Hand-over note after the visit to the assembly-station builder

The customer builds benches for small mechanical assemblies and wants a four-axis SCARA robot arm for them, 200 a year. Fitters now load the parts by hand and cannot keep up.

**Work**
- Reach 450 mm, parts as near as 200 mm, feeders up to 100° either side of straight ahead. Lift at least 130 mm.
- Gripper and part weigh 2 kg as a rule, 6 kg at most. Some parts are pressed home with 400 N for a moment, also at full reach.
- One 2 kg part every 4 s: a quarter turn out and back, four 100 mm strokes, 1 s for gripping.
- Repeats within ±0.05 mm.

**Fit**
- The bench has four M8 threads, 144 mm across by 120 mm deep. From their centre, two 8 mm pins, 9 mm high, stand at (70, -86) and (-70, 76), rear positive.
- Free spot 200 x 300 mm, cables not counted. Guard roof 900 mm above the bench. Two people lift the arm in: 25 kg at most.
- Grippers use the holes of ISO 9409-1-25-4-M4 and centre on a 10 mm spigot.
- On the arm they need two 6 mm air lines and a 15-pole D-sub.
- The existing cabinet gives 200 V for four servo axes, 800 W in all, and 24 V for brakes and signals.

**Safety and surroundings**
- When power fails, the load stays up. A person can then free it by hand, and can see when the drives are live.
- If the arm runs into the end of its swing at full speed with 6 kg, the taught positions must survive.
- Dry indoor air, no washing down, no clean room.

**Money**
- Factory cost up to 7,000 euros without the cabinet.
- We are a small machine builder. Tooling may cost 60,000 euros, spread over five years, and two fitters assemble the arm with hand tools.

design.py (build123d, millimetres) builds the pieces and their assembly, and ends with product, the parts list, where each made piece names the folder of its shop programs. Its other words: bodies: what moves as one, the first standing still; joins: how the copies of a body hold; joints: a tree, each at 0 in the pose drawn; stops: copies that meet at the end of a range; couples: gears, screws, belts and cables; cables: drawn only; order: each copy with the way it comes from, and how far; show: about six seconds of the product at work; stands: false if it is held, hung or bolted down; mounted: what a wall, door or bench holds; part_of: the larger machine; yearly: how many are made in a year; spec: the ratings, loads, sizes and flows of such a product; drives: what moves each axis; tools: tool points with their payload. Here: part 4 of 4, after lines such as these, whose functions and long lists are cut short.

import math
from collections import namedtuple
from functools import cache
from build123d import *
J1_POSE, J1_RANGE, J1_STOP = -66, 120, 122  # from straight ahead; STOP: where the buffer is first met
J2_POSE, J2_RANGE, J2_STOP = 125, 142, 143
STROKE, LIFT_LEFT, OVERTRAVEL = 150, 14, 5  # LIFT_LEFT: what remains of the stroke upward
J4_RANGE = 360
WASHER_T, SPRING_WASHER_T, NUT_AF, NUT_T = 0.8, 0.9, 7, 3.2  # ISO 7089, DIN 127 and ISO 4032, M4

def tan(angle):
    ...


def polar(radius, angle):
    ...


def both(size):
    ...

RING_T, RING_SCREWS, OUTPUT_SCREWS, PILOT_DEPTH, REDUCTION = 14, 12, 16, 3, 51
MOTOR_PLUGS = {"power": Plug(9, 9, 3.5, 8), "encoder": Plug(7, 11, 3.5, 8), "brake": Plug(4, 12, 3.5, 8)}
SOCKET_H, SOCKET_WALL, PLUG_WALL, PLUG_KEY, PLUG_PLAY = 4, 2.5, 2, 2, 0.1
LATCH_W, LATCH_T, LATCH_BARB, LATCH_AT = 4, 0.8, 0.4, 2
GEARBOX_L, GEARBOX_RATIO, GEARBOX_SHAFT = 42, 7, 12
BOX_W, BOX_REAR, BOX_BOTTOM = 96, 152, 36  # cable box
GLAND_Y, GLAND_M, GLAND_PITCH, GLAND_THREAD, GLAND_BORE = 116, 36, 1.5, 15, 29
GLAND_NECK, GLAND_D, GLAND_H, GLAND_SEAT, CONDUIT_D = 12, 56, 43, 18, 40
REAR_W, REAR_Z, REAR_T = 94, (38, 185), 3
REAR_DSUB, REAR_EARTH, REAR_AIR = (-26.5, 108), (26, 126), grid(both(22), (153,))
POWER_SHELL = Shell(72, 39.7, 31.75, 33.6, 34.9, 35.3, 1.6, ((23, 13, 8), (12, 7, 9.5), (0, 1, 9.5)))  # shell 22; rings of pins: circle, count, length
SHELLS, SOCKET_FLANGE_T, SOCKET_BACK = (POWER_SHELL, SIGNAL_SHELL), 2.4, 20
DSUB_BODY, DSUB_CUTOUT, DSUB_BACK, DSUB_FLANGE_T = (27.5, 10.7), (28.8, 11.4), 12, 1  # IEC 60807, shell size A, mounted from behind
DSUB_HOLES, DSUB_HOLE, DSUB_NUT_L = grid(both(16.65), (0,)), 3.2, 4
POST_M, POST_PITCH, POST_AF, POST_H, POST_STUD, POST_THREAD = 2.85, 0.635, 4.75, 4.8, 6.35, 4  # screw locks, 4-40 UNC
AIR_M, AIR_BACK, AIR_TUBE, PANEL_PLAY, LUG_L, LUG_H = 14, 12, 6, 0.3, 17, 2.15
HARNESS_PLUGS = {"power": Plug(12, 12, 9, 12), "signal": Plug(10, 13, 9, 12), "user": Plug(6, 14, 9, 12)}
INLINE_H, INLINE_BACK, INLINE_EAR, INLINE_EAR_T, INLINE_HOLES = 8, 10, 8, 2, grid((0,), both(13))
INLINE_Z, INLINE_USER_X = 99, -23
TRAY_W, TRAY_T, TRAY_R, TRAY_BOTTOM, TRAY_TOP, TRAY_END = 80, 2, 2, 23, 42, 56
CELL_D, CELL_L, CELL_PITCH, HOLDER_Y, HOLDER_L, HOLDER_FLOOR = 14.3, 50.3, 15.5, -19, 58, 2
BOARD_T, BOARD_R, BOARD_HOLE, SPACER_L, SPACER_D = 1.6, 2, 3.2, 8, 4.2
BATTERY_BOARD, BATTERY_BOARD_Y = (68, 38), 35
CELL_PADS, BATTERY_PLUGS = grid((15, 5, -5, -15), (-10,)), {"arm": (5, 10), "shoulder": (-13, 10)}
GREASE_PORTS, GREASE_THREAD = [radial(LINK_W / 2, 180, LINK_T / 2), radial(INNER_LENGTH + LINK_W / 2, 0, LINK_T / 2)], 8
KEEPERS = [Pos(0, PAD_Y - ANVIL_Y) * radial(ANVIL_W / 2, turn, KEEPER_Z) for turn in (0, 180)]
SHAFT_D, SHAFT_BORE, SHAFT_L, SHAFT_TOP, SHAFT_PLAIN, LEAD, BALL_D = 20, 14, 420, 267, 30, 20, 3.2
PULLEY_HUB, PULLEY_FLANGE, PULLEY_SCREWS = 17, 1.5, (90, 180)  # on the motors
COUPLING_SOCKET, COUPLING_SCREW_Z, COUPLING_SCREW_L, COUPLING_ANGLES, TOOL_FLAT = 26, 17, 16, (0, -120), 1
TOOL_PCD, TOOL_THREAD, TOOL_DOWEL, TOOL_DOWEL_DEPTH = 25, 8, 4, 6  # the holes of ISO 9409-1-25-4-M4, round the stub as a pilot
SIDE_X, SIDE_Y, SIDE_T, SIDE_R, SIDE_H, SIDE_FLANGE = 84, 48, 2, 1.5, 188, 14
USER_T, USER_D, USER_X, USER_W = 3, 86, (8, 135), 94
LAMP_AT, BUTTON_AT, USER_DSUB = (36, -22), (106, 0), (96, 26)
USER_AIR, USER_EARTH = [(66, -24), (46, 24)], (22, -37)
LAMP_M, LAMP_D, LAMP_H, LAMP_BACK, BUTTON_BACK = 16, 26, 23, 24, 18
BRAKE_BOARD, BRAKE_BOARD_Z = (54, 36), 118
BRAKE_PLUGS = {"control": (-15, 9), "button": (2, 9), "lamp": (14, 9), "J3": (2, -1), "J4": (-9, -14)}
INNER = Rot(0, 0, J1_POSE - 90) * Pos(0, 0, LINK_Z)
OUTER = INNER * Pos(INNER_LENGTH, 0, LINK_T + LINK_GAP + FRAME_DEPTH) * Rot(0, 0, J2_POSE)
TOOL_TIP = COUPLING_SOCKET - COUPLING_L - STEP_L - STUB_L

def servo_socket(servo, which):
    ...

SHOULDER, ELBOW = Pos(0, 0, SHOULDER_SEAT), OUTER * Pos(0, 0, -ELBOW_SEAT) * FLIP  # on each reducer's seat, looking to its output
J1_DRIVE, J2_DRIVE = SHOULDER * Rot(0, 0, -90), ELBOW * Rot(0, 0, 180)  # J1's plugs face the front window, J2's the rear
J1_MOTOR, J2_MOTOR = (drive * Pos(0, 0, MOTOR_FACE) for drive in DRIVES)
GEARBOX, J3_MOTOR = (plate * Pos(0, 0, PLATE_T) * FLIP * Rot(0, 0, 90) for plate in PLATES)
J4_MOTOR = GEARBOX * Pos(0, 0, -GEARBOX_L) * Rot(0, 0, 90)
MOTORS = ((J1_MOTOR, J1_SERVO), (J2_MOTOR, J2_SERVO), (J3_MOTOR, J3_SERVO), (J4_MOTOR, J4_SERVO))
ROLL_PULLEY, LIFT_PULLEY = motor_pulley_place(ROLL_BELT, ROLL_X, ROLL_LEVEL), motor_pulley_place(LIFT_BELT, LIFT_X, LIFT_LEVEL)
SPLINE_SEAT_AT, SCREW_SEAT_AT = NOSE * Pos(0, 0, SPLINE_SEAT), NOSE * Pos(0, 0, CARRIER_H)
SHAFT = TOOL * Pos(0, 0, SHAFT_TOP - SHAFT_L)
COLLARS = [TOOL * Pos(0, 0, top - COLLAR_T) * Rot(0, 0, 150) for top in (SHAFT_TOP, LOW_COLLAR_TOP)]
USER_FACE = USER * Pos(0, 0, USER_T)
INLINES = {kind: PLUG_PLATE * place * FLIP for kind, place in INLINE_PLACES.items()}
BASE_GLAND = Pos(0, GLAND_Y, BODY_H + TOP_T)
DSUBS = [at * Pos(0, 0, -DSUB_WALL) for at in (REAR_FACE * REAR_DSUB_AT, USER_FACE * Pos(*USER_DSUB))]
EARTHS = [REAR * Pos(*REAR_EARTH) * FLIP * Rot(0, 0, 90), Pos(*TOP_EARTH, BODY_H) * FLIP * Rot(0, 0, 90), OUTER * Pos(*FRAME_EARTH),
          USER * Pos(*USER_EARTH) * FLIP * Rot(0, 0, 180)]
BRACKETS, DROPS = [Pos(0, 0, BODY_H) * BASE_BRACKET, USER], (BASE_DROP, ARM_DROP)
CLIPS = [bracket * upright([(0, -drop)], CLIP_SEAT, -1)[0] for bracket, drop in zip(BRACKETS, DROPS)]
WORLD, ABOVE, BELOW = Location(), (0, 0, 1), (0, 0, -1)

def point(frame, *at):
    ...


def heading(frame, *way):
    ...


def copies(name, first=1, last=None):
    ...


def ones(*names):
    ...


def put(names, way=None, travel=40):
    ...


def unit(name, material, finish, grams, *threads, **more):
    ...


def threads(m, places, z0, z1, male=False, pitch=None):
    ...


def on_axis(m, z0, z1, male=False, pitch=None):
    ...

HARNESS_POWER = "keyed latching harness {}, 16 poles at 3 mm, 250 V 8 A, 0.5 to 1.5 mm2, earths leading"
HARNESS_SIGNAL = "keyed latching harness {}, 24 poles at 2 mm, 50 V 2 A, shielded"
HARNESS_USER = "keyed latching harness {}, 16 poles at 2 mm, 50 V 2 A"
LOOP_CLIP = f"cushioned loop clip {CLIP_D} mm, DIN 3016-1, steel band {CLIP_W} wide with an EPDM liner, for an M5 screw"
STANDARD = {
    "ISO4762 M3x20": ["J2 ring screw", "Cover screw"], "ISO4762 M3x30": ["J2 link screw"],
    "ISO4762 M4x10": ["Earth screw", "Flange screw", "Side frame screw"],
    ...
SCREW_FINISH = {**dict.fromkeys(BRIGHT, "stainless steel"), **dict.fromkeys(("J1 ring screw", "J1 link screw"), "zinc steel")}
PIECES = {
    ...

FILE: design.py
    "Harness power plug": unit(HARNESS_POWER.format("plug"), "PBT-GF30", "black plastic", 7),
    "Harness signal socket": unit(HARNESS_SIGNAL.format("socket"), "PBT-GF30", "grey plastic", 7),
    "Harness signal plug": unit(HARNESS_SIGNAL.format("plug"), "PBT-GF30", "grey plastic", 6),
    "Harness user socket": unit(HARNESS_USER.format("socket"), "PBT-GF30", "white plastic", 6),
    "Harness user plug": unit(HARNESS_USER.format("plug"), "PBT-GF30", "white plastic", 4.5),
    "Conduit gland": unit("swivel fitting M36 x 1.5 for 40 mm corrugated conduit", "PA6", "black plastic", 62, on_axis(GLAND_M, 0, -GLAND_THREAD, True, GLAND_PITCH)),
    "Gland nut": unit("hex lock nut M36x1.5, 41 across flats, 5 high", "brass C360", "nickel", 18, on_axis(GLAND_M, 0, 5, pitch=GLAND_PITCH)),
    "Power socket": unit("circular flange socket, shell 22, 21 size 16 pins for 0.5 to 1.5 mm2, 600 V 13 A, earths leading", "aluminium A380", "#4a5240 paint", 65),
    "Signal socket": unit("circular flange socket, shell 18, 32 size 20 pins for 0.2 to 0.6 mm2, 600 V 7.5 A", "aluminium A380", "#4a5240 paint", 45),
    "User socket": unit("D-sub socket, 15 pins, 30 V 1 A, with 4-40 nuts", "PBT-GF30", "nickel", 9, *threads(POST_M, DSUB_HOLES, 0, -DSUB_NUT_L, pitch=POST_PITCH)),
    "Screw lock": unit("D-sub female screw lock, 4-40 UNC", "brass C360", "nickel", 0.9,
                       on_axis(POST_M, 0, -POST_STUD, True, POST_PITCH), on_axis(POST_M, POST_H, POST_H - POST_THREAD, pitch=POST_PITCH)),
    "Air union": unit("push-in bulkhead union for 6 mm tube, M14 x 1", "brass C360", "nickel", 24, on_axis(AIR_M, 0, -AIR_BACK, True, 1)),
    "Air union nut": unit("hex lock nut M14x1, 17 across flats, 4 high", "brass C360", "nickel", 3, on_axis(AIR_M, 0, 4, pitch=1)),
    "Lamp": unit("dome indicator lamp 16 mm, LED, 24 V DC 20 mA, yellow", "PC", "#d9b514 plastic", 16, on_axis(LAMP_M, 0, -14, True, 1)),
    "Brake button": unit("brake release push button M16 x 1, momentary, 24 V 3 A", "brass C360", "nickel", 14, on_axis(LAMP_M, 0, -12, True, 1)),
    "Panel nut": unit("panel nut M16 x 1, 19 across flats", "brass C360", "nickel", 2.4, on_axis(LAMP_M, 0, 2.5, pitch=1)),
    "Earth terminal": unit("earth lug for an M4 screw, crimped, 1.5 mm2", "copper", "tin", 0.7),
    "Earth washer": unit("serrated lock washer for M4, DIN 6798 A", "spring steel", "zinc steel", 0.2),
    "Earth lock washer": unit("spring lock washer M4, DIN 127 B, 4.1 x 7.6 x 0.9", "spring steel", "zinc steel", 0.2),
    "Harness clip": unit(LOOP_CLIP, "zinc steel", "zinc steel", 7.8),
    "Clip liner": unit(LOOP_CLIP, "rubber EPDM", "black rubber", 2, flexible=True),
    "Cell holder": unit("cell holder for 4 AA cells, with a pair of leads to each", "PP", "black plastic", 18),
    "Cell": unit("lithium thionyl chloride primary cell ER14505, 3.6 V, 2.4 Ah", "stainless steel 304", "#3a5fa8 plastic", 18),
    **{name: {"bought": size, **({"finish": SCREW_FINISH[name]} if name in SCREW_FINISH else {})} for size, names in STANDARD.items() for name in names}}

BODIES = {
    "base": ["Pedestal-1"],
    "J1 rotor": ones("J1 rotor", "J1 wave generator", "Key", "End washer", "End screw"),
    "inner link": ones("Inner link", "J1 output ring", "J1 output seal", "J2 output ring", "J2 output seal", "Stop block", "Stop pin", "Stop sleeve")
    + copies("J1 link screw", 1, OUTPUT_SCREWS) + copies("J2 link screw", 1, OUTPUT_SCREWS) + copies("Stop block screw", 1, 2) + copies("Grease plug", 1, 2),
    "outer link": ones("Outer frame", "J2 flexspline", "J2 seat seal", "J2 motor", "J2 encoder", "Spline nut ring", "Screw nut ring", "Nut carrier", "Bumper seat", "Upper bumper",
                       "Nose cap", "Lower bumper", "J4 gearbox", "J4 motor", "J4 brake", "J4 encoder", "J3 motor", "J3 brake", "J3 encoder", "J4 belt", "J3 belt",
                       "Brake board", "Cross frame", "User panel", "Arm harness bracket", "Gland nut", "Lamp", "Brake button", "Cover")
    + [copy for name, first, last in (
        ("J2 ring screw", 1, RING_SCREWS), ("Motor adapter", 2, 2), ("Adapter screw", 5, 8), ("Motor screw", 5, 8), ("Adapter seal", 2, 2),
        ("Motor plug", 2, 4), ("Encoder plug", 2, 4), ("Brake plug", 1, 2), ("Nut ring screw", 1, 6), ("Bumper seat screw", 1, 6), ("Carrier screw", 1, 4),
        ("Nose cap screw", 1, 4), ("Short standoff", 1, 4), ("Long standoff", 1, 4),
        ("Motor plate", 1, 2), ("Plate washer", 1, 8), ("Plate screw", 1, 8), ("Jack screw", 1, 4), ("Jack nut", 1, 4), ("Flange screw", 1, 4), ("J4 motor screw", 1, 2),
        ("Side frame", 1, 2), ("Side frame screw", 1, 2), ("Cross frame screw", 1, 2), ("Board spacer", 5, 6), ("Board screw", 5, 6), ("User panel screw", 1, 6),
        ("User socket", 2, 2), ("Screw lock", 3, 4), ("Air union", 3, 4), ("Air union nut", 3, 4), ("Earth washer", 3, 4), ("Earth terminal", 3, 4), ("Earth lock washer", 3, 4),
        ("Earth screw", 3, 4), ("Motor seal", 2, 2), ("Clinch nut", 4, 14), ("Bracket screw", 3, 4), ("Clip nut", 2, 2), ("Harness clip", 2, 2), ("Clip liner", 2, 2),
        ("Clip washer", 2, 2), ("Clip screw", 2, 2), ("Conduit gland", 2, 2), ("Panel nut", 1, 2), ("Cover screw", 1, 4)) for copy in copies(name, first, last)],
    "J2 rotor": ones("J2 rotor", "J2 wave generator") + ["Key-2", "End washer-2", "End screw-2"],
    "spline nut": ones("Spline nut", "Spline pulley") + copies("Pulley screw", 1, 6),
    "shaft": ones("Shaft", "Top collar", "Stop collar", "Shaft circlip", "Tool coupling", "Coupling screw", "Coupling set screw") + copies("Collar screw", 1, 2),
    "screw nut": ones("Screw nut", "Screw pulley") + copies("Pulley screw", 7, 12),
    "J3 rotor": ones("J3 rotor", "J3 pulley", "Small key") + copies("Pulley set screw", 3, 4),
    "J4 pulley": ones("J4 gearbox output", "J4 pulley", "Gearbox key") + copies("Pulley set screw", 1, 2),
    "J4 rotor": ones("J4 rotor", "J4 gearbox input") + copies("Small key", 2)}


def upright_joint(name, on, moves, frame, span=None, kind="hinge"):
    return {"name": name, "type": kind, "on": on, "moves": moves, "at": point(frame, 0, 0, 0), "axis": list(ABOVE), **({"range": list(span)} if span else {})}


def about(pose, span):
    return -span - pose, span - pose


LIFT_ENDS = LIFT_LEFT - STROKE - OVERTRAVEL, LIFT_LEFT + OVERTRAVEL
# The ranges of J1 and J2 are the controller's; their buffers begin 2 degrees and 1 degree beyond. The controller also keeps
# the tool off the pedestal and the conduit, which it could reach with both near their ends. J3's range runs from bumper to bumper;
# the controller's stroke ends 5 mm short of each.
JOINTS = [
    upright_joint("J1", "base", "inner link", INNER, about(J1_POSE, J1_RANGE)),
    upright_joint("J2", "inner link", "outer link", ELBOW, about(J2_POSE, J2_RANGE)),
    upright_joint("J4", "outer link", "spline nut", SPLINE_SEAT_AT, both(J4_RANGE)),
    upright_joint("J3", "spline nut", "shaft", SPLINE_SEAT_AT, LIFT_ENDS, "slide"),
    upright_joint("J1 rotor", "base", "J1 rotor", J1_MOTOR),
    upright_joint("J2 rotor", "outer link", "J2 rotor", J2_MOTOR),
    upright_joint("screw nut", "spline nut", "screw nut", SCREW_SEAT_AT),  # its bearing is on the outer link; its angle is counted from the spline nut's
    upright_joint("J3 rotor", "outer link", "J3 rotor", J3_MOTOR),
    upright_joint("J4 pulley", "outer link", "J4 pulley", GEARBOX),
    upright_joint("J4 rotor", "outer link", "J4 rotor", J4_MOTOR)]

COUPLES = [
    {"follows": "J1 rotor", "drive": "J1", "ratio": REDUCTION, "between": ones("J1 wave generator", "J1 output ring"), "unit": True},
    {"follows": "J2 rotor", "drive": "J2", "ratio": -REDUCTION, "between": ones("J2 wave generator", "J2 output ring"), "unit": True},
    {"follows": "screw nut", "drive": "J3", "ratio": -360 / LEAD, "between": ones("Screw nut", "Shaft"), "unit": True},
    {"follows": "J3 rotor", "drive": "screw nut", "between": ones("J3 pulley", "Screw pulley"), "belt": "J3 belt-1"},  # it also follows J4, by the same ratio
    {"follows": "J4 pulley", "drive": "J4", "between": ones("J4 pulley", "Spline pulley"), "belt": "J4 belt-1"},
    {"follows": "J4 rotor", "drive": "J4 pulley", "ratio": GEARBOX_RATIO, "between": ones("J4 gearbox input", "J4 gearbox output"), "unit": True}]

JOINS = [
    *[[dowel_pin, "Pedestal-1", "press"] for dowel_pin in copies("Dowel", 1, 2)], ["Stop pin-1", "Inner link-1", "press"],
    *[[pin_copy, "Stop anvil-1", "press"] for pin_copy in copies("Keeper pin", 1, 2)], ["Stop sleeve-1", "Stop pin-1", "glue"],
    *[[f"Key-{k}", f"J{k} rotor-1", "press"] for k in (1, 2)],
    *[[f"Small key-{k}", f"J{k + 2} rotor-1", "press"] for k in (1, 2)], ["Gearbox key-1", "J4 gearbox output-1", "press"],
    *[[f"Clinch nut-{k}", sheet, "press"] for k, sheet in enumerate(
        ones("Battery tray", "Battery tray", "Rear panel", "User panel") + sorted(2 * copies("Motor plate", 1, 2) + 2 * copies("Side frame", 1, 2))
        + 2 * ones("Cross frame"), 1)],
    ["Clip nut-1", "Harness bracket-1", "press"], ["Clip nut-2", "Arm harness bracket-1", "press"],
    *[[nut_copy, "Battery tray-1", "press"] for nut_copy in copies("Holder nut", 1, 2)],
    *[[spacer_copy, "Battery tray-1", "press"] for spacer_copy in copies("Board spacer", 1, 4)],
    *[[spacer_copy, "Side frame-1", "press"] for spacer_copy in copies("Board spacer", 5, 6)],
    *[[cell_copy, "Cell holder-1", "snap"] for cell_copy in copies("Cell", 1, 4)],
    *[[f"{part.capitalize()} plug-{k}", f"J{k} {part}-1", "snap"] for part in ("motor", "encoder") for k in (1, 2, 3, 4)],
    *[[f"Brake plug-{k}", f"J{k + 2} brake-1", "snap"] for k in (1, 2)],
    *[[f"Harness {kind} plug-1", f"Harness {kind} socket-1", "snap"] for kind in HARNESS_PLUGS],
    *[[collar_copy, "Shaft-1", "clamp"] for collar_copy in ones("Top collar", "Stop collar")],
    ["Lower bumper-1", "Nose cap-1", "glue"], ["Upper bumper-1", "Bumper seat-1", "glue"]]

# ---------------------------------------------------------------- order of assembly
# The shops deliver the parts with dowels, stop pin, clinch nuts and board spacers already pressed in.
# Screws on the links, reducers, motors and pulleys go in with medium threadlocker, the grease plugs with thread sealant, and the
# earth screws dry. The harness is made and tested as one loom. Its plugs and air tubes go one by one up through the user panel's gland
# and the conduit, its arm end is connected, and the arm's clip is closed. The cover's window is a closed ring round the conduit, so the
# cover goes on over the conduit's free end. Only then is the loom fed through the base's gland, clipped, and plugged to the rear panel.
AHEAD, BEHIND = (0, -1, 0), (0, 1, 0)
OUTWARD, INWARD, LEFTWARD, RIGHTWARD = (heading(OUTER, *way) for way in ((1, 0, 0), (-1, 0, 0), (0, 1, 0), (0, -1, 0)))


def group(name, *steps):
    return {"group": name, "steps": list(steps)}


def joint_drive(k, drive):
    """Reducer, motor and wave generator screw of J1 or J2, on the piece that carries them. The adapter's screws are tightened
    while the motor turns slowly, with the adapter where its current ripples least."""
    out, back, side, four = heading(drive, 0, 0, 1), heading(drive, 0, 0, -1), heading(drive, 1, 0, 0), (4 * k - 3, 4 * k)
    return [
        put(ones(f"J{k} seat seal"), out), put(ones(f"J{k} flexspline", f"J{k} output ring", f"J{k} wave generator"), out, 60),
        put(copies(f"J{k} ring screw", 1, RING_SCREWS), out, 60),
        group(f"J{k} motor", put(ones(f"J{k} motor", f"J{k} rotor", f"J{k} encoder")), put(copies("Key", k), side), put(copies("Motor seal", k), out),
              put(copies("Motor adapter", k), out), put(copies("Motor screw", *four), back, 130), put(copies("Adapter seal", k), out)),
        put([f"@J{k} motor"], back, 90), put(copies("Adapter screw", *four), back, 140), put(copies("End washer", k), out, 60), put(copies("End screw", k), out, 60)]


def motor_plugs(k):
    motor, servo = MOTORS[k - 1]
    return put(copies("Motor plug", k) + copies("Encoder plug", k) + copies("Brake plug", k - 2) * bool(servo.brake), heading(motor, 1, 0, 0))


def belt_drive(k, axis, pulley, key_name):
    """The J4 gearbox or the J3 motor is screwed to its plate, and takes its pulley."""
    return [put(copies("Flange screw", 2 * k - 1, 2 * k), ABOVE, 120), put(ones(key_name), heading(pulley, 1, 0, 0)), put(ones(f"{axis} pulley"), BELOW),
            *[put(copies("Pulley set screw", n), heading(pulley, *polar(1, angle), 0)) for n, angle in enumerate(PULLEY_SCREWS, 2 * k - 1)],
            put(copies("Jack screw", 2 * k - 1, 2 * k), INWARD), put(copies("Jack nut", 2 * k - 1, 2 * k), OUTWARD, 15)]


def into_belt(k, name):
    """The drive is lowered into its slack belt; the jack screws draw it taut, and the plate is screwed down."""
    return [put([f"@{name}"], ABOVE, 140), *[put(copies(piece, 4 * k - 3, 4 * k), ABOVE, 140) for piece in ("Plate washer", "Plate screw")]]


def earth_point(k, way):
    return [put(copies(name, k), way) for name in ("Earth washer", "Earth terminal", "Earth lock washer", "Earth screw")]


def harness_anchor(k, bracket):
    """The bracket goes under the plate that carries a gland."""
    return [group(f"anchor {k}", put(ones(bracket)), put(copies("Clip nut", k), heading(BRACKETS[k - 1], *BEHIND))),
            put([f"@anchor {k}"], BELOW), put(copies("Bracket screw", 2 * k - 1, 2 * k), BELOW)]


def harness_clip(k):
    """It is sprung round the loom, and screwed shut on its bracket: the base's through the rear window."""
    out = heading(CLIPS[k - 1], *ABOVE)
    return [{"put": copies("Harness clip", k) + copies("Clip liner", k), "path": [[3 * v for v in out], [0, 0, -12], [70 * v for v in out]]},
            put(copies("Clip washer", k), out, 60), put(copies("Clip screw", k), out, 60)]


ORDER = [
    put(ones("Pedestal")), put(copies("Dowel", 1, 2), ABOVE),

    group("shoulder", put(ones("Top plate")), *harness_anchor(1, "Harness bracket"), *earth_point(2, BELOW), *joint_drive(1, J1_DRIVE), put(ones("Conduit gland"), ABOVE),
          group("shoulder stop", put(ones("Stop anvil")), put(copies("Pad cap", 1, 2), ABOVE), put(ones("Stop pad"), ABOVE),
                *[put(copies("Keeper pin", k), heading(at, *ABOVE)) for k, at in enumerate(KEEPERS, 1)]),
          put(["@shoulder stop"], ABOVE, 50), put(copies("Stop anvil screw", 1, 2), ABOVE, 50)),
    put(["@shoulder"], ABOVE, 140), put(copies("Top plate screw", 1, 6), ABOVE), put(copies("Foot washer", 1, 4), ABOVE), put(copies("Foot bolt", 1, 4), ABOVE),
    group("inner link", put(ones("Inner link")), put(ones("Stop pin"), ABOVE, 50), put(ones("Stop sleeve"), ABOVE), put(ones("Stop block"), BELOW), put(copies("Stop block screw", 1, 2), BELOW),
          *[put(copies("Grease plug", k), heading(INNER * port, *ABOVE)) for k, port in enumerate(GREASE_PORTS, 1)], put(ones("J1 output seal"), BELOW), put(ones("J2 output seal"), ABOVE)),
    put(["@inner link"], ABOVE, 60), put(copies("J1 link screw", 1, OUTPUT_SCREWS), ABOVE, 60),
    group("outer link", put(ones("Outer frame")), *joint_drive(2, J2_DRIVE), *earth_point(3, ABOVE),
          put(ones("Spline nut", "Spline nut ring"), ABOVE, 80), put(copies("Nut ring screw", 1, 6), ABOVE),  # a loading sleeve keeps its balls in until the shaft enters
          put(ones("Spline pulley"), ABOVE), put(copies("Pulley screw", 1, 6), ABOVE), put(copies("Short standoff", 1, 4), ABOVE), put(ones("J4 belt"), ABOVE),
          group("roll drive", put(ones("Motor plate")), put(copies("Clinch nut", 5, 6), BELOW),
                put(ones("J4 gearbox", "J4 gearbox output", "J4 gearbox input"), ABOVE), *belt_drive(1, "J4", ROLL_PULLEY, "Gearbox key"),
                group("J4 motor", put(ones("J4 motor", "J4 rotor", "J4 brake", "J4 encoder")), put(copies("Small key", 2), heading(J4_MOTOR, 1, 0, 0))),
                put(["@J4 motor"], ABOVE), put(copies("J4 motor screw", 1, 2), ABOVE, 120)),
          *into_belt(1, "roll drive"),
          group("ball screw", put(ones("Shaft", "Screw nut", "Screw nut ring")), put(ones("Nut carrier"), BELOW, 230),
                group("down stop", put(ones("Bumper seat")), put(ones("Upper bumper"), ABOVE)), put(["@down stop"], ABOVE, 220), put(copies("Bumper seat screw", 1, 6), ABOVE, 50),
                group("lift belt", put(ones("Screw pulley")), put(ones("J3 belt"), ABOVE)), put(["@lift belt"], BELOW, 220), put(copies("Pulley screw", 7, 12), BELOW)),
          put(["@ball screw"], ABOVE, 250), put(copies("Carrier screw", 1, 4), ABOVE, 80), put(copies("Long standoff", 1, 4), ABOVE),
          group("lift drive", put(copies("Motor plate", 2)), put(copies("Clinch nut", 7, 8), BELOW),
                put(ones("J3 motor", "J3 rotor", "J3 brake", "J3 encoder"), ABOVE), *belt_drive(2, "J3", LIFT_PULLEY, "Small key")),
          *into_belt(2, "lift drive"), *[motor_plugs(k) for k in (2, 3, 4)],
          group("board frame", put(ones("Side frame")), put(copies("Clinch nut", 9, 10), BELOW), put(copies("Board spacer", 5, 6), LEFTWARD),
                put(ones("Brake board"), RIGHTWARD), put(copies("Board screw", 5, 6), RIGHTWARD)),
          group("plain frame", put(copies("Side frame", 2)), put(copies("Clinch nut", 11, 12), BELOW)),
          put(["@board frame"], LEFTWARD), put(["@plain frame"], RIGHTWARD), put(copies("Side frame screw", 1, 2), ABOVE),
          group("cross frame", put(ones("Cross frame")), put(copies("Clinch nut", 13, 14), BELOW)), put(["@cross frame"], ABOVE, 200), put(copies("Cross frame screw", 1, 2), ABOVE),
          group("user panel", put(ones("User panel")), put(copies("Clinch nut", 4), ABOVE), put(copies("Conduit gland", 2), ABOVE), put(ones("Gland nut"), BELOW),
                put(ones("Lamp", "Brake button") + copies("Air union", 3, 4), ABOVE), put(copies("Panel nut", 1, 2) + copies("Air union nut", 3, 4) + copies("User socket", 2), BELOW),
                put(copies("Screw lock", 3, 4), ABOVE), *harness_anchor(2, "Arm harness bracket"), *earth_point(4, BELOW)),
          put(["@user panel"], ABOVE, 120), put(copies("User panel screw", 1, 6), ABOVE)),
    put(["@outer link"], ABOVE, 170), put(copies("J2 link screw", 1, OUTPUT_SCREWS), BELOW), *harness_clip(2),
    group("nose cap", put(ones("Nose cap")), put(ones("Lower bumper"), BELOW)),
    put(["@nose cap"], BELOW, 90), put(copies("Nose cap screw", 1, 4), BELOW),
    put(ones("Cover"), ABOVE, 280), put(copies("Cover screw", 1, 4), ABOVE), *harness_clip(1),
    put(ones("Top collar"), ABOVE), put(ones("Stop collar"), BELOW, 50), put(ones("Shaft circlip"), BELOW), put(copies("Collar screw", 1, 2), heading(COLLARS[0], 0, 1, 0)),
    put(ones("Tool coupling"), BELOW),
    *[put(ones(name), heading(SHAFT, *polar(1, angle), 0)) for name, angle in zip(("Coupling screw", "Coupling set screw"), COUPLING_ANGLES)],
    group("rear panel", put(ones("Rear panel")), put(copies("Clinch nut", 3), BEHIND), put(ones("Power socket", "Signal socket") + copies("Air union", 1, 2), BEHIND),
          put(ones("User socket") + copies("Air union nut", 1, 2), AHEAD), put(copies("Socket screw", 1, 8) + copies("Screw lock", 1, 2), BEHIND), *earth_point(1, AHEAD),
          group("plug plate", put(ones("Plug plate")), put(copies("Plug plate standoff", 1, 2), BEHIND), put(copies("Plug plate nut", 1, 2), AHEAD),
                put([f"Harness {kind} socket-1" for kind in HARNESS_PLUGS], AHEAD), put(copies("Harness socket screw", 1, 6), AHEAD)),
          put(["@plug plate"], AHEAD), put(copies("Plug plate screw", 1, 2), BEHIND), put([f"Harness {kind} plug-1" for kind in HARNESS_PLUGS], AHEAD)),
    put(["@rear panel"], BEHIND, 100), put(copies("Rear panel screw", 1, 4), BEHIND), motor_plugs(1),
    group("front panel", put(ones("Battery tray")), put(copies("Clinch nut", 1, 2), BEHIND), put(copies("Board spacer", 1, 4) + copies("Holder nut", 1, 2), BELOW),
          put(ones("Battery board", "Cell holder"), ABOVE),
          put(copies("Board screw", 1, 4) + copies("Holder screw", 1, 2), ABOVE), put(copies("Cell", 1, 4), ABOVE),
          put(ones("Front panel"), AHEAD), put(copies("Front panel screw", 5, 6), AHEAD)),
    put(["@front panel"], AHEAD, 130), put(copies("Front panel screw", 1, 4), AHEAD)]

# ---------------------------------------------------------------- conduit and leads
POWER_D, ENCODER_D, USER_LEAD_D, CONTROL_D, WIRE_D, BEND = 5.5, 4.5, 6, 4, 3, 3.3  # BEND: radius in diameters
BLACK, GREY, BLUE, GREEN = "black rubber", "grey rubber", "blue plastic", "green plastic"
SPAN = OUTER.position - BASE_GLAND.position
ARCH_ANGLE, ARCH_SPAN = math.degrees(math.atan2(SPAN.Y, SPAN.X)), math.hypot(SPAN.X, SPAN.Y)
ARCH = Pos(0, GLAND_Y, 0) * Rot(0, 0, ARCH_ANGLE)
BASE_SEAT_Z, OUTER_SEAT_Z = BASE_GLAND.position.Z + GLAND_SEAT, USER_FACE.position.Z + GLAND_SEAT
ARCH_LINE = [  # what carries it, distance toward the elbow, height, lean from upright; the corrugations are left smooth
    ("base", 0, BASE_SEAT_Z, 0), ("base", 0, 255, 0), ("base", -10, 345, -10), ("base", -31, 510, 0), ("base", 8, 663, 32),
    ("inner link", 232, 733, 121), ("inner link", 310, 639, 158), ("outer link", ARCH_SPAN, 555, 180), ("outer link", ARCH_SPAN, OUTER_SEAT_Z, 180)]
LAY = 180 + 2 * ARCH_ANGLE - J1_POSE - J2_POSE  # the twist of the bundle from gland to gland


def through_conduit(x=0, y=0):
    """The way of what enters the base's gland at (x, y); it leaves the outer link's at (y, x)."""
    stations = []
    for k, (body, along, z, lean) in enumerate(ARCH_LINE):
        twist = LAY * min(max(k - 1, 0) / (len(ARCH_LINE) - 3), 1)
        section = ARCH * Pos(along, 0, z) * Rot(0, lean, 0) * Rot(0, 0, twist - ARCH_ANGLE)
        stations.append([body, point(section, x, y, 0), heading(section, *ABOVE)])
    return stations


def run(body, frame, d, *corners):
    """Straight runs from corner to corner, with a bend at each."""
    corners = [Vector(corner) for corner in corners]
    ways = [(b - a).normalized() for a, b in zip(corners, corners[1:])]
    stations = [(corners[0], ways[0])]
    for corner, into, out in zip(corners[1:], ways, ways[1:]):
        reach = BEND * d * tan(into.get_angle(out) / 2)
        stations += [(corner - into * reach, into), (corner + out * reach, out)]
    return [[body, point(frame, *at), heading(frame, *way)] for at, way in stations + [(corners[-1], ways[-1])]]


def in_base(d, finish, *corners):
    return {"d": d, "finish": finish, "through": run("base", WORLD, d, *corners)}


def in_arm(d, finish, *corners):
    return {"d": d, "finish": finish, "through": run("outer link", OUTER, d, *corners)}


def harness(d, finish, place, base_corners, arm_corners):
    """From behind the rear panel, up through the conduit at that place in its glands, to the outer link; in the base it ends,
    and in the link it begins, with the height of its corner under the gland."""
    (x, y), (*start, low), (high, *end) = place, base_corners, arm_corners
    rise = run("base", WORLD, d, *start, (x, GLAND_Y + y, low), (x, GLAND_Y + y, BASE_SEAT_Z))
    fall = run("outer link", OUTER, d, (y, x, SIDE_H + USER_T + GLAND_SEAT), (y, x, high), *end)
    return {"d": d, "finish": finish, "through": rise[:-1] + through_conduit(x, y)[1:-1] + fall[1:]}


def plug_side(k, which, side):
    """Where a lead leaves that plug of motor k on that side, in the frame of the base or the outer link."""
    (motor, servo), size = MOTORS[k - 1], MOTOR_PLUGS[which]
    seat = (WORLD if k == 1 else OUTER).inverse() * motor * servo_socket(servo, which)
    x, y, z = heading(seat.inverse(), *side)
    return (seat * Pos(x * (size.w / 2 + PLUG_WALL), y * (size.l / 2 + PLUG_WALL), (1 + z) * size.h / 2)).position


PLUS_X, MINUS_X = (1, 0, 0), (-1, 0, 0)
J1_POWER, J1_ENCODER = plug_side(1, "power", PLUS_X), plug_side(1, "encoder", MINUS_X)
J4_POWER, J4_ENCODER = plug_side(4, "power", MINUS_X), plug_side(4, "encoder", BELOW) - (0, LATCH_W + 1, 0)
J3_BRAKE, J4_BRAKE = plug_side(3, "brake", MINUS_X), plug_side(4, "brake", BEHIND)
BOARD_PLUG_H, BOARD_PLUG_L, UPRIGHT_PLUG_H = 3, 5, 6
BATTERY_Z, BRAKE_Y = TRAY_TOP - TRAY_T + SPACER_L + BOARD_T + BOARD_PLUG_H, SIDE_Y - SPACER_L - BOARD_T
BATTERY_ENDS = {name: Vector(x, BATTERY_BOARD_Y + y + BOARD_PLUG_L, BATTERY_Z) for name, (x, y) in BATTERY_PLUGS.items()}
BRAKE_ENDS = {name: Vector(SIDE_X + x, BRAKE_Y, BRAKE_BOARD_Z + y) + ((0, -UPRIGHT_PLUG_H, 0) if name in ("J3", "J4") else (0, -BOARD_PLUG_H, BOARD_PLUG_L))
              for name, (x, y) in BRAKE_PLUGS.items()}
REAR_LUG, TOP_LUG, FRAME_LUG, PANEL_LUG = (
    (frame * Pos(LUG_L, 0, WASHER_T + LUG_H)).position for frame in (*EARTHS[:2], *[OUTER.inverse() * earth for earth in EARTHS[2:]]))
REAR_OUT, DSUB_END = BOX_REAR + REAR_T, (DSUBS[0] * Pos(0, 0, -DSUB_BACK)).position
SOCKET_IN, INLINE_IN, PLUG_END = REAR_OUT - SOCKET_BACK, *[(INLINES["power"] * Pos(0, 0, z)).position.Y for z in (-INLINE_BACK, INLINE_H + HARNESS_PLUGS["power"].h)]
POWER_LOOP, EARTH_LOOP, SIGNAL_LOOP, AIR_LOOP = (40, 142), (47, 137), (55, 132), (66, 124)  # how far forward and how high they lie in the pedestal
POWER_Z, TAIL_RISE, TAIL_RUN, UNDER_CLIP, OVER_MOTORS = POWER_SHELL.z, 8, 6, 124, 169
USER_END = (OUTER.inverse() * DSUBS[1] * Pos(0, 0, -DSUB_BACK)).position


def rising(end, z):
    return [(end.X, end.Y, z), end]


def level(end, *corners):
    return [(x, y, end.Z) for x, y in corners] + [end]


def plugged(d, finish, place, pole, loop, arm_corners, start=None):
    """A lead of the harness from its pole (x, z) of a harness plug, and its tail from the rear panel: straight behind, or from start."""
    (x, z), (front, top) = pole, loop
    tail = [(x, SOCKET_IN, z)] if start is None else [start, start - (0, TAIL_RUN, 0), (x, INLINE_IN + TAIL_RUN, z)]
    return [in_base(d, finish, *tail, (x, INLINE_IN, z)),
            harness(d, finish, place, [(x, PLUG_END, z), (x, front, z), (place[0], front, top), top], arm_corners)]


def signal_lead(d, place, pole, loop, arm_corners):
    return plugged(d, GREY, place, pole, loop, arm_corners, Vector(pole[0], SOCKET_IN, pole[1] + TAIL_RISE))


def air_tube(side, place, rear, union, *via):
    (x, z), (front, top) = rear, AIR_LOOP
    loop = [(x, REAR_OUT, z), (x, 132, z), (43 * side, 100, 146), (43 * side, front, 146), (10 * side, front, top), top]
    return harness(AIR_TUBE, BLUE, place, loop, [UNDER_CLIP, *via, *rising(Vector(*union, SIDE_H + USER_T), UNDER_CLIP)])


# The controller is a cabinet of its own. Its four servo drives, 24 V supply, fuses and two-channel stop circuit (which cuts
# the drives and drops both brakes) end at the two round sockets:
#   200 V three-phase, from the drives, power socket: J1 2.8 A, J2 1.6 A, J3 and J4 1.1 A rated, on 4 x 0.75 mm2 to each motor; the
#     drives' limits hold the joints to their peak torques: J1 6.3 A, J2 4.0 A, J3 3.3 A, J4 2.7 A
#   5 V 0.2 A and a serial pair, from the drives, signal socket: one shielded lead to each of the four encoders
#   3.6 V 0.1 mA, from each cell through its fuse, diode and resistor on the battery board: one pair to each encoder's plug, which
#     runs on past the harness plug to the board's; the cells are changed with the controller on
#   24 V 0.8 A, from the controller, signal socket: control lead to the brake board, which feeds the J3 and J4 brakes (0.3 A each,
#     from the brake output or the release button) and the lamp (20 mA, from the drives-on output); when the cabinet is dead, the
#     24 V battery pack's plug takes the place of the controller's in this socket, and feeds the release button
#   user lead, 15 cores of 1 A, through its own harness plug, and two air tubes, pushed into their unions: rear panel to user panel
#   earth, on the power socket's eight long pins: 1.5 mm2 each to the rear panel, the top plate, the outer frame and the user panel
#     (which earths the lamp, the button, the user socket's shell and the air unions), and the fourth core of each motor's lead
# Every lead in the pedestal lies in a loop, so that the rear panel draws out 100 mm to be unplugged, and the tray 130 mm.
CABLES = [
    {"d": CONDUIT_D, "finish": "black plastic", "through": through_conduit()},
    in_base(POWER_D, BLACK, (7, SOCKET_IN, 61), (7, 127, 61), (46, 80, 61), (46, 80, 21), (46, 38, 21), *level(J1_POWER, (46, 38), (46, J1_POWER.Y))),
    in_base(ENCODER_D, GREY, (-7, SOCKET_IN, 119), (-7, 128, 119), (-48, 86, 112), (-48, 86, 22), (-48, 48, 22), *level(J1_ENCODER + (0, 0, 2.5), (-48, 48), (-48, J1_ENCODER.Y))),
    in_base(WIRE_D, GREY, *level(J1_ENCODER - (0, 0, 2.5), (-36, 64), (-36, J1_ENCODER.Y))[::-1], *level(BATTERY_ENDS["shoulder"], (-36, 64), (BATTERY_ENDS["shoulder"].X, 64))),
    in_base(WIRE_D, GREY, (7, PLUG_END, 94), (7, 68, 94), (30, 68, 80), (30, 68, 20), (30, 95, 20), *level(BATTERY_ENDS["arm"], (30, 95), (BATTERY_ENDS["arm"].X, 95))),
    *[in_base(2, "red plastic", (x, HOLDER_Y + HOLDER_L / 2, BATTERY_Z), (x, BATTERY_BOARD_Y + y - 2, BATTERY_Z + 10), (x, BATTERY_BOARD_Y + y, BATTERY_Z - BOARD_PLUG_H))
      for x, y in CELL_PADS],
    *plugged(POWER_D, BLACK, (0.3, -7.1), (0, POWER_Z - 2), POWER_LOOP, [135, *rising(plug_side(2, "power", ABOVE), 100)]),
    *plugged(POWER_D, BLACK, (-4.8, -5.2), (-5.5, POWER_Z - 2), POWER_LOOP, [139, *level(plug_side(3, "power", MINUS_X), (-19, -28))]),
    *plugged(POWER_D, BLACK, (5.3, -4.7), (5.5, POWER_Z - 2), POWER_LOOP, [107, *level(J4_POWER, (22, J4_POWER.Y))]),
    *plugged(WIRE_D, GREEN, (1.6, -2.7), (2, POWER_Z + 4), EARTH_LOOP, [121, (-18, -9, 106), (-7, FRAME_LUG.Y, 85), *level(FRAME_LUG, (-7, FRAME_LUG.Y))]),
    *plugged(WIRE_D, GREEN, (-1.4, -2.7), (-2, POWER_Z + 4), EARTH_LOOP, [120, (-24, -10, 120), (-12, PANEL_LUG.Y, 135), *level(PANEL_LUG, (-12, PANEL_LUG.Y))]),
    *signal_lead(ENCODER_D, (-7.5, -1), (-6, INLINE_Z - 3), (52, 136), [100, *rising(plug_side(2, "encoder", ABOVE), 95)]),
    *signal_lead(ENCODER_D, (-6.8, 3.4), (-6, INLINE_Z + 2), (58, 131), [129, (20, -33, 135), (70, -33, 135), *level(plug_side(3, "encoder", MINUS_X), (88, -28))]),
    *signal_lead(ENCODER_D, (-3, 0.8), (-1.5, INLINE_Z), SIGNAL_LOOP, [128, (28, -28, 125), *rising(J4_ENCODER, 150)]),
    *signal_lead(CONTROL_D, (1.8, 1), (3, INLINE_Z), SIGNAL_LOOP, [118, (24, BRAKE_ENDS["control"].Y, 118), (45, BRAKE_ENDS["control"].Y, 150), *rising(BRAKE_ENDS["control"], 150)]),
    *plugged(USER_LEAD_D, GREY, (6.8, 0.8), (-INLINE_USER_X, INLINE_Z), (55, 136), [UNDER_CLIP, (32, 33, 125), (66, USER_END.Y, 155), *rising(USER_END, 155)], DSUB_END - (0, 0, 5)),
    air_tube(-1, (-2.5, 6.4), REAR_AIR[0], USER_AIR[0], (36, USER_AIR[0][1], UNDER_CLIP)), air_tube(1, (3.5, 5.9), REAR_AIR[1], USER_AIR[1]),
    in_base(WIRE_D, GREEN, (-10, SOCKET_IN, 81), (-10, 124, 81), (REAR_LUG.X, 124, 94), *rising(REAR_LUG, 94)),
    in_base(WIRE_D, GREEN, (-1, SOCKET_IN, 85), (-1, 126, 85), (-38, 98, 90), (-38, 46, 90), *level(TOP_LUG, (TOP_LUG.X, 46))),
    in_arm(WIRE_D, BLACK, *level(J3_BRAKE, (BRAKE_ENDS["J3"].X, BRAKE_ENDS["J3"].Y), (BRAKE_ENDS["J3"].X, J3_BRAKE.Y))),
    in_arm(WIRE_D, BLACK, *level(J4_BRAKE, (J4_BRAKE.X, 24))[::-1], (35, 22, 110), *level(BRAKE_ENDS["J4"], (50, 22), (BRAKE_ENDS["J4"].X, 22))),
    in_arm(WIRE_D, BLACK, (*BUTTON_AT, SIDE_H + USER_T - BUTTON_BACK), (*BUTTON_AT, 163), (BUTTON_AT[0], BRAKE_ENDS["button"].Y, 163), *rising(BRAKE_ENDS["button"], 150)),
    in_arm(WIRE_D, BLACK, (LAMP_AT[0], LAMP_AT[1] + 1 - LAMP_M / 2, OVER_MOTORS), (LAMP_AT[0], -39, OVER_MOTORS), (124, -39, OVER_MOTORS),
           (124, BRAKE_ENDS["lamp"].Y, OVER_MOTORS), *rising(BRAKE_ENDS["lamp"], 145))]

product = {
    "name": "Four-axis SCARA robot, 450 mm reach",
    "yearly": 200,
    "pieces": PIECES, "bodies": BODIES, "joins": JOINS, "joints": JOINTS, "couples": COUPLES,
    "stops": [{"joint": "J3", "at": LIFT_ENDS[0], "between": ones("Top collar", "Upper bumper")},
              {"joint": "J3", "at": LIFT_ENDS[1], "between": ones("Stop collar", "Lower bumper")}],
    "drives": [
        {"joint": "J1", "by": ones("J1 motor", "J1 rotor"), "rated": 39, "peak": 98, "speed": 200},  # the controller's limit, for a crash at the end of the swing
        {"joint": "J2", "by": ones("J2 motor", "J2 rotor"), "rated": 22, "peak": 55, "speed": 600},
        {"joint": "J3", "by": ones("J3 motor", "J3 rotor"), "rated": 135, "peak": 400, "speed": 1100, "brake": True, "with": "J4"},
        {"joint": "J4", "by": ones("J4 motor", "J4 rotor"), "rated": 3.3, "peak": 10, "speed": 2000, "brake": True}],  # or the shaft would wind down through the braked screw nut
    "tools": [{"on": "Tool coupling-1", "at": point(SHAFT, 0, 0, TOOL_TIP), "payload_kg": 6}],
    "cables": CABLES,
    "order": ORDER,
    "show": [
        {"move": {"J1": 25, "J2": -70, "J4": 45}, "seconds": 0.9}, {"move": {"J3": -125}, "seconds": 0.5}, {"move": {"J3": 0}, "seconds": 0.5},
        {"move": {"J1": 125, "J2": -185, "J4": -135}, "seconds": 1.4}, {"move": {"J3": -125}, "seconds": 0.5}, {"move": {"J4": 225}, "seconds": 0.6},
        {"move": {"J3": 0}, "seconds": 0.5}, {"move": {"J1": 0, "J2": 0, "J4": 0}, "seconds": 1.4}],
    "spec": {"grams": 20000, "volts": 200, "watts": 800, "mates": [["Tool coupling-1", f"PCD {TOOL_PCD}"]],
             "loads": [{"on": "Tool coupling-1", "newtons": 400, "way": list(ABOVE), "at": point(SHAFT, 0, 0, TOOL_TIP)}]},
    "stands": False, "mounted": ones("Pedestal"), "part_of": "assembly station"}
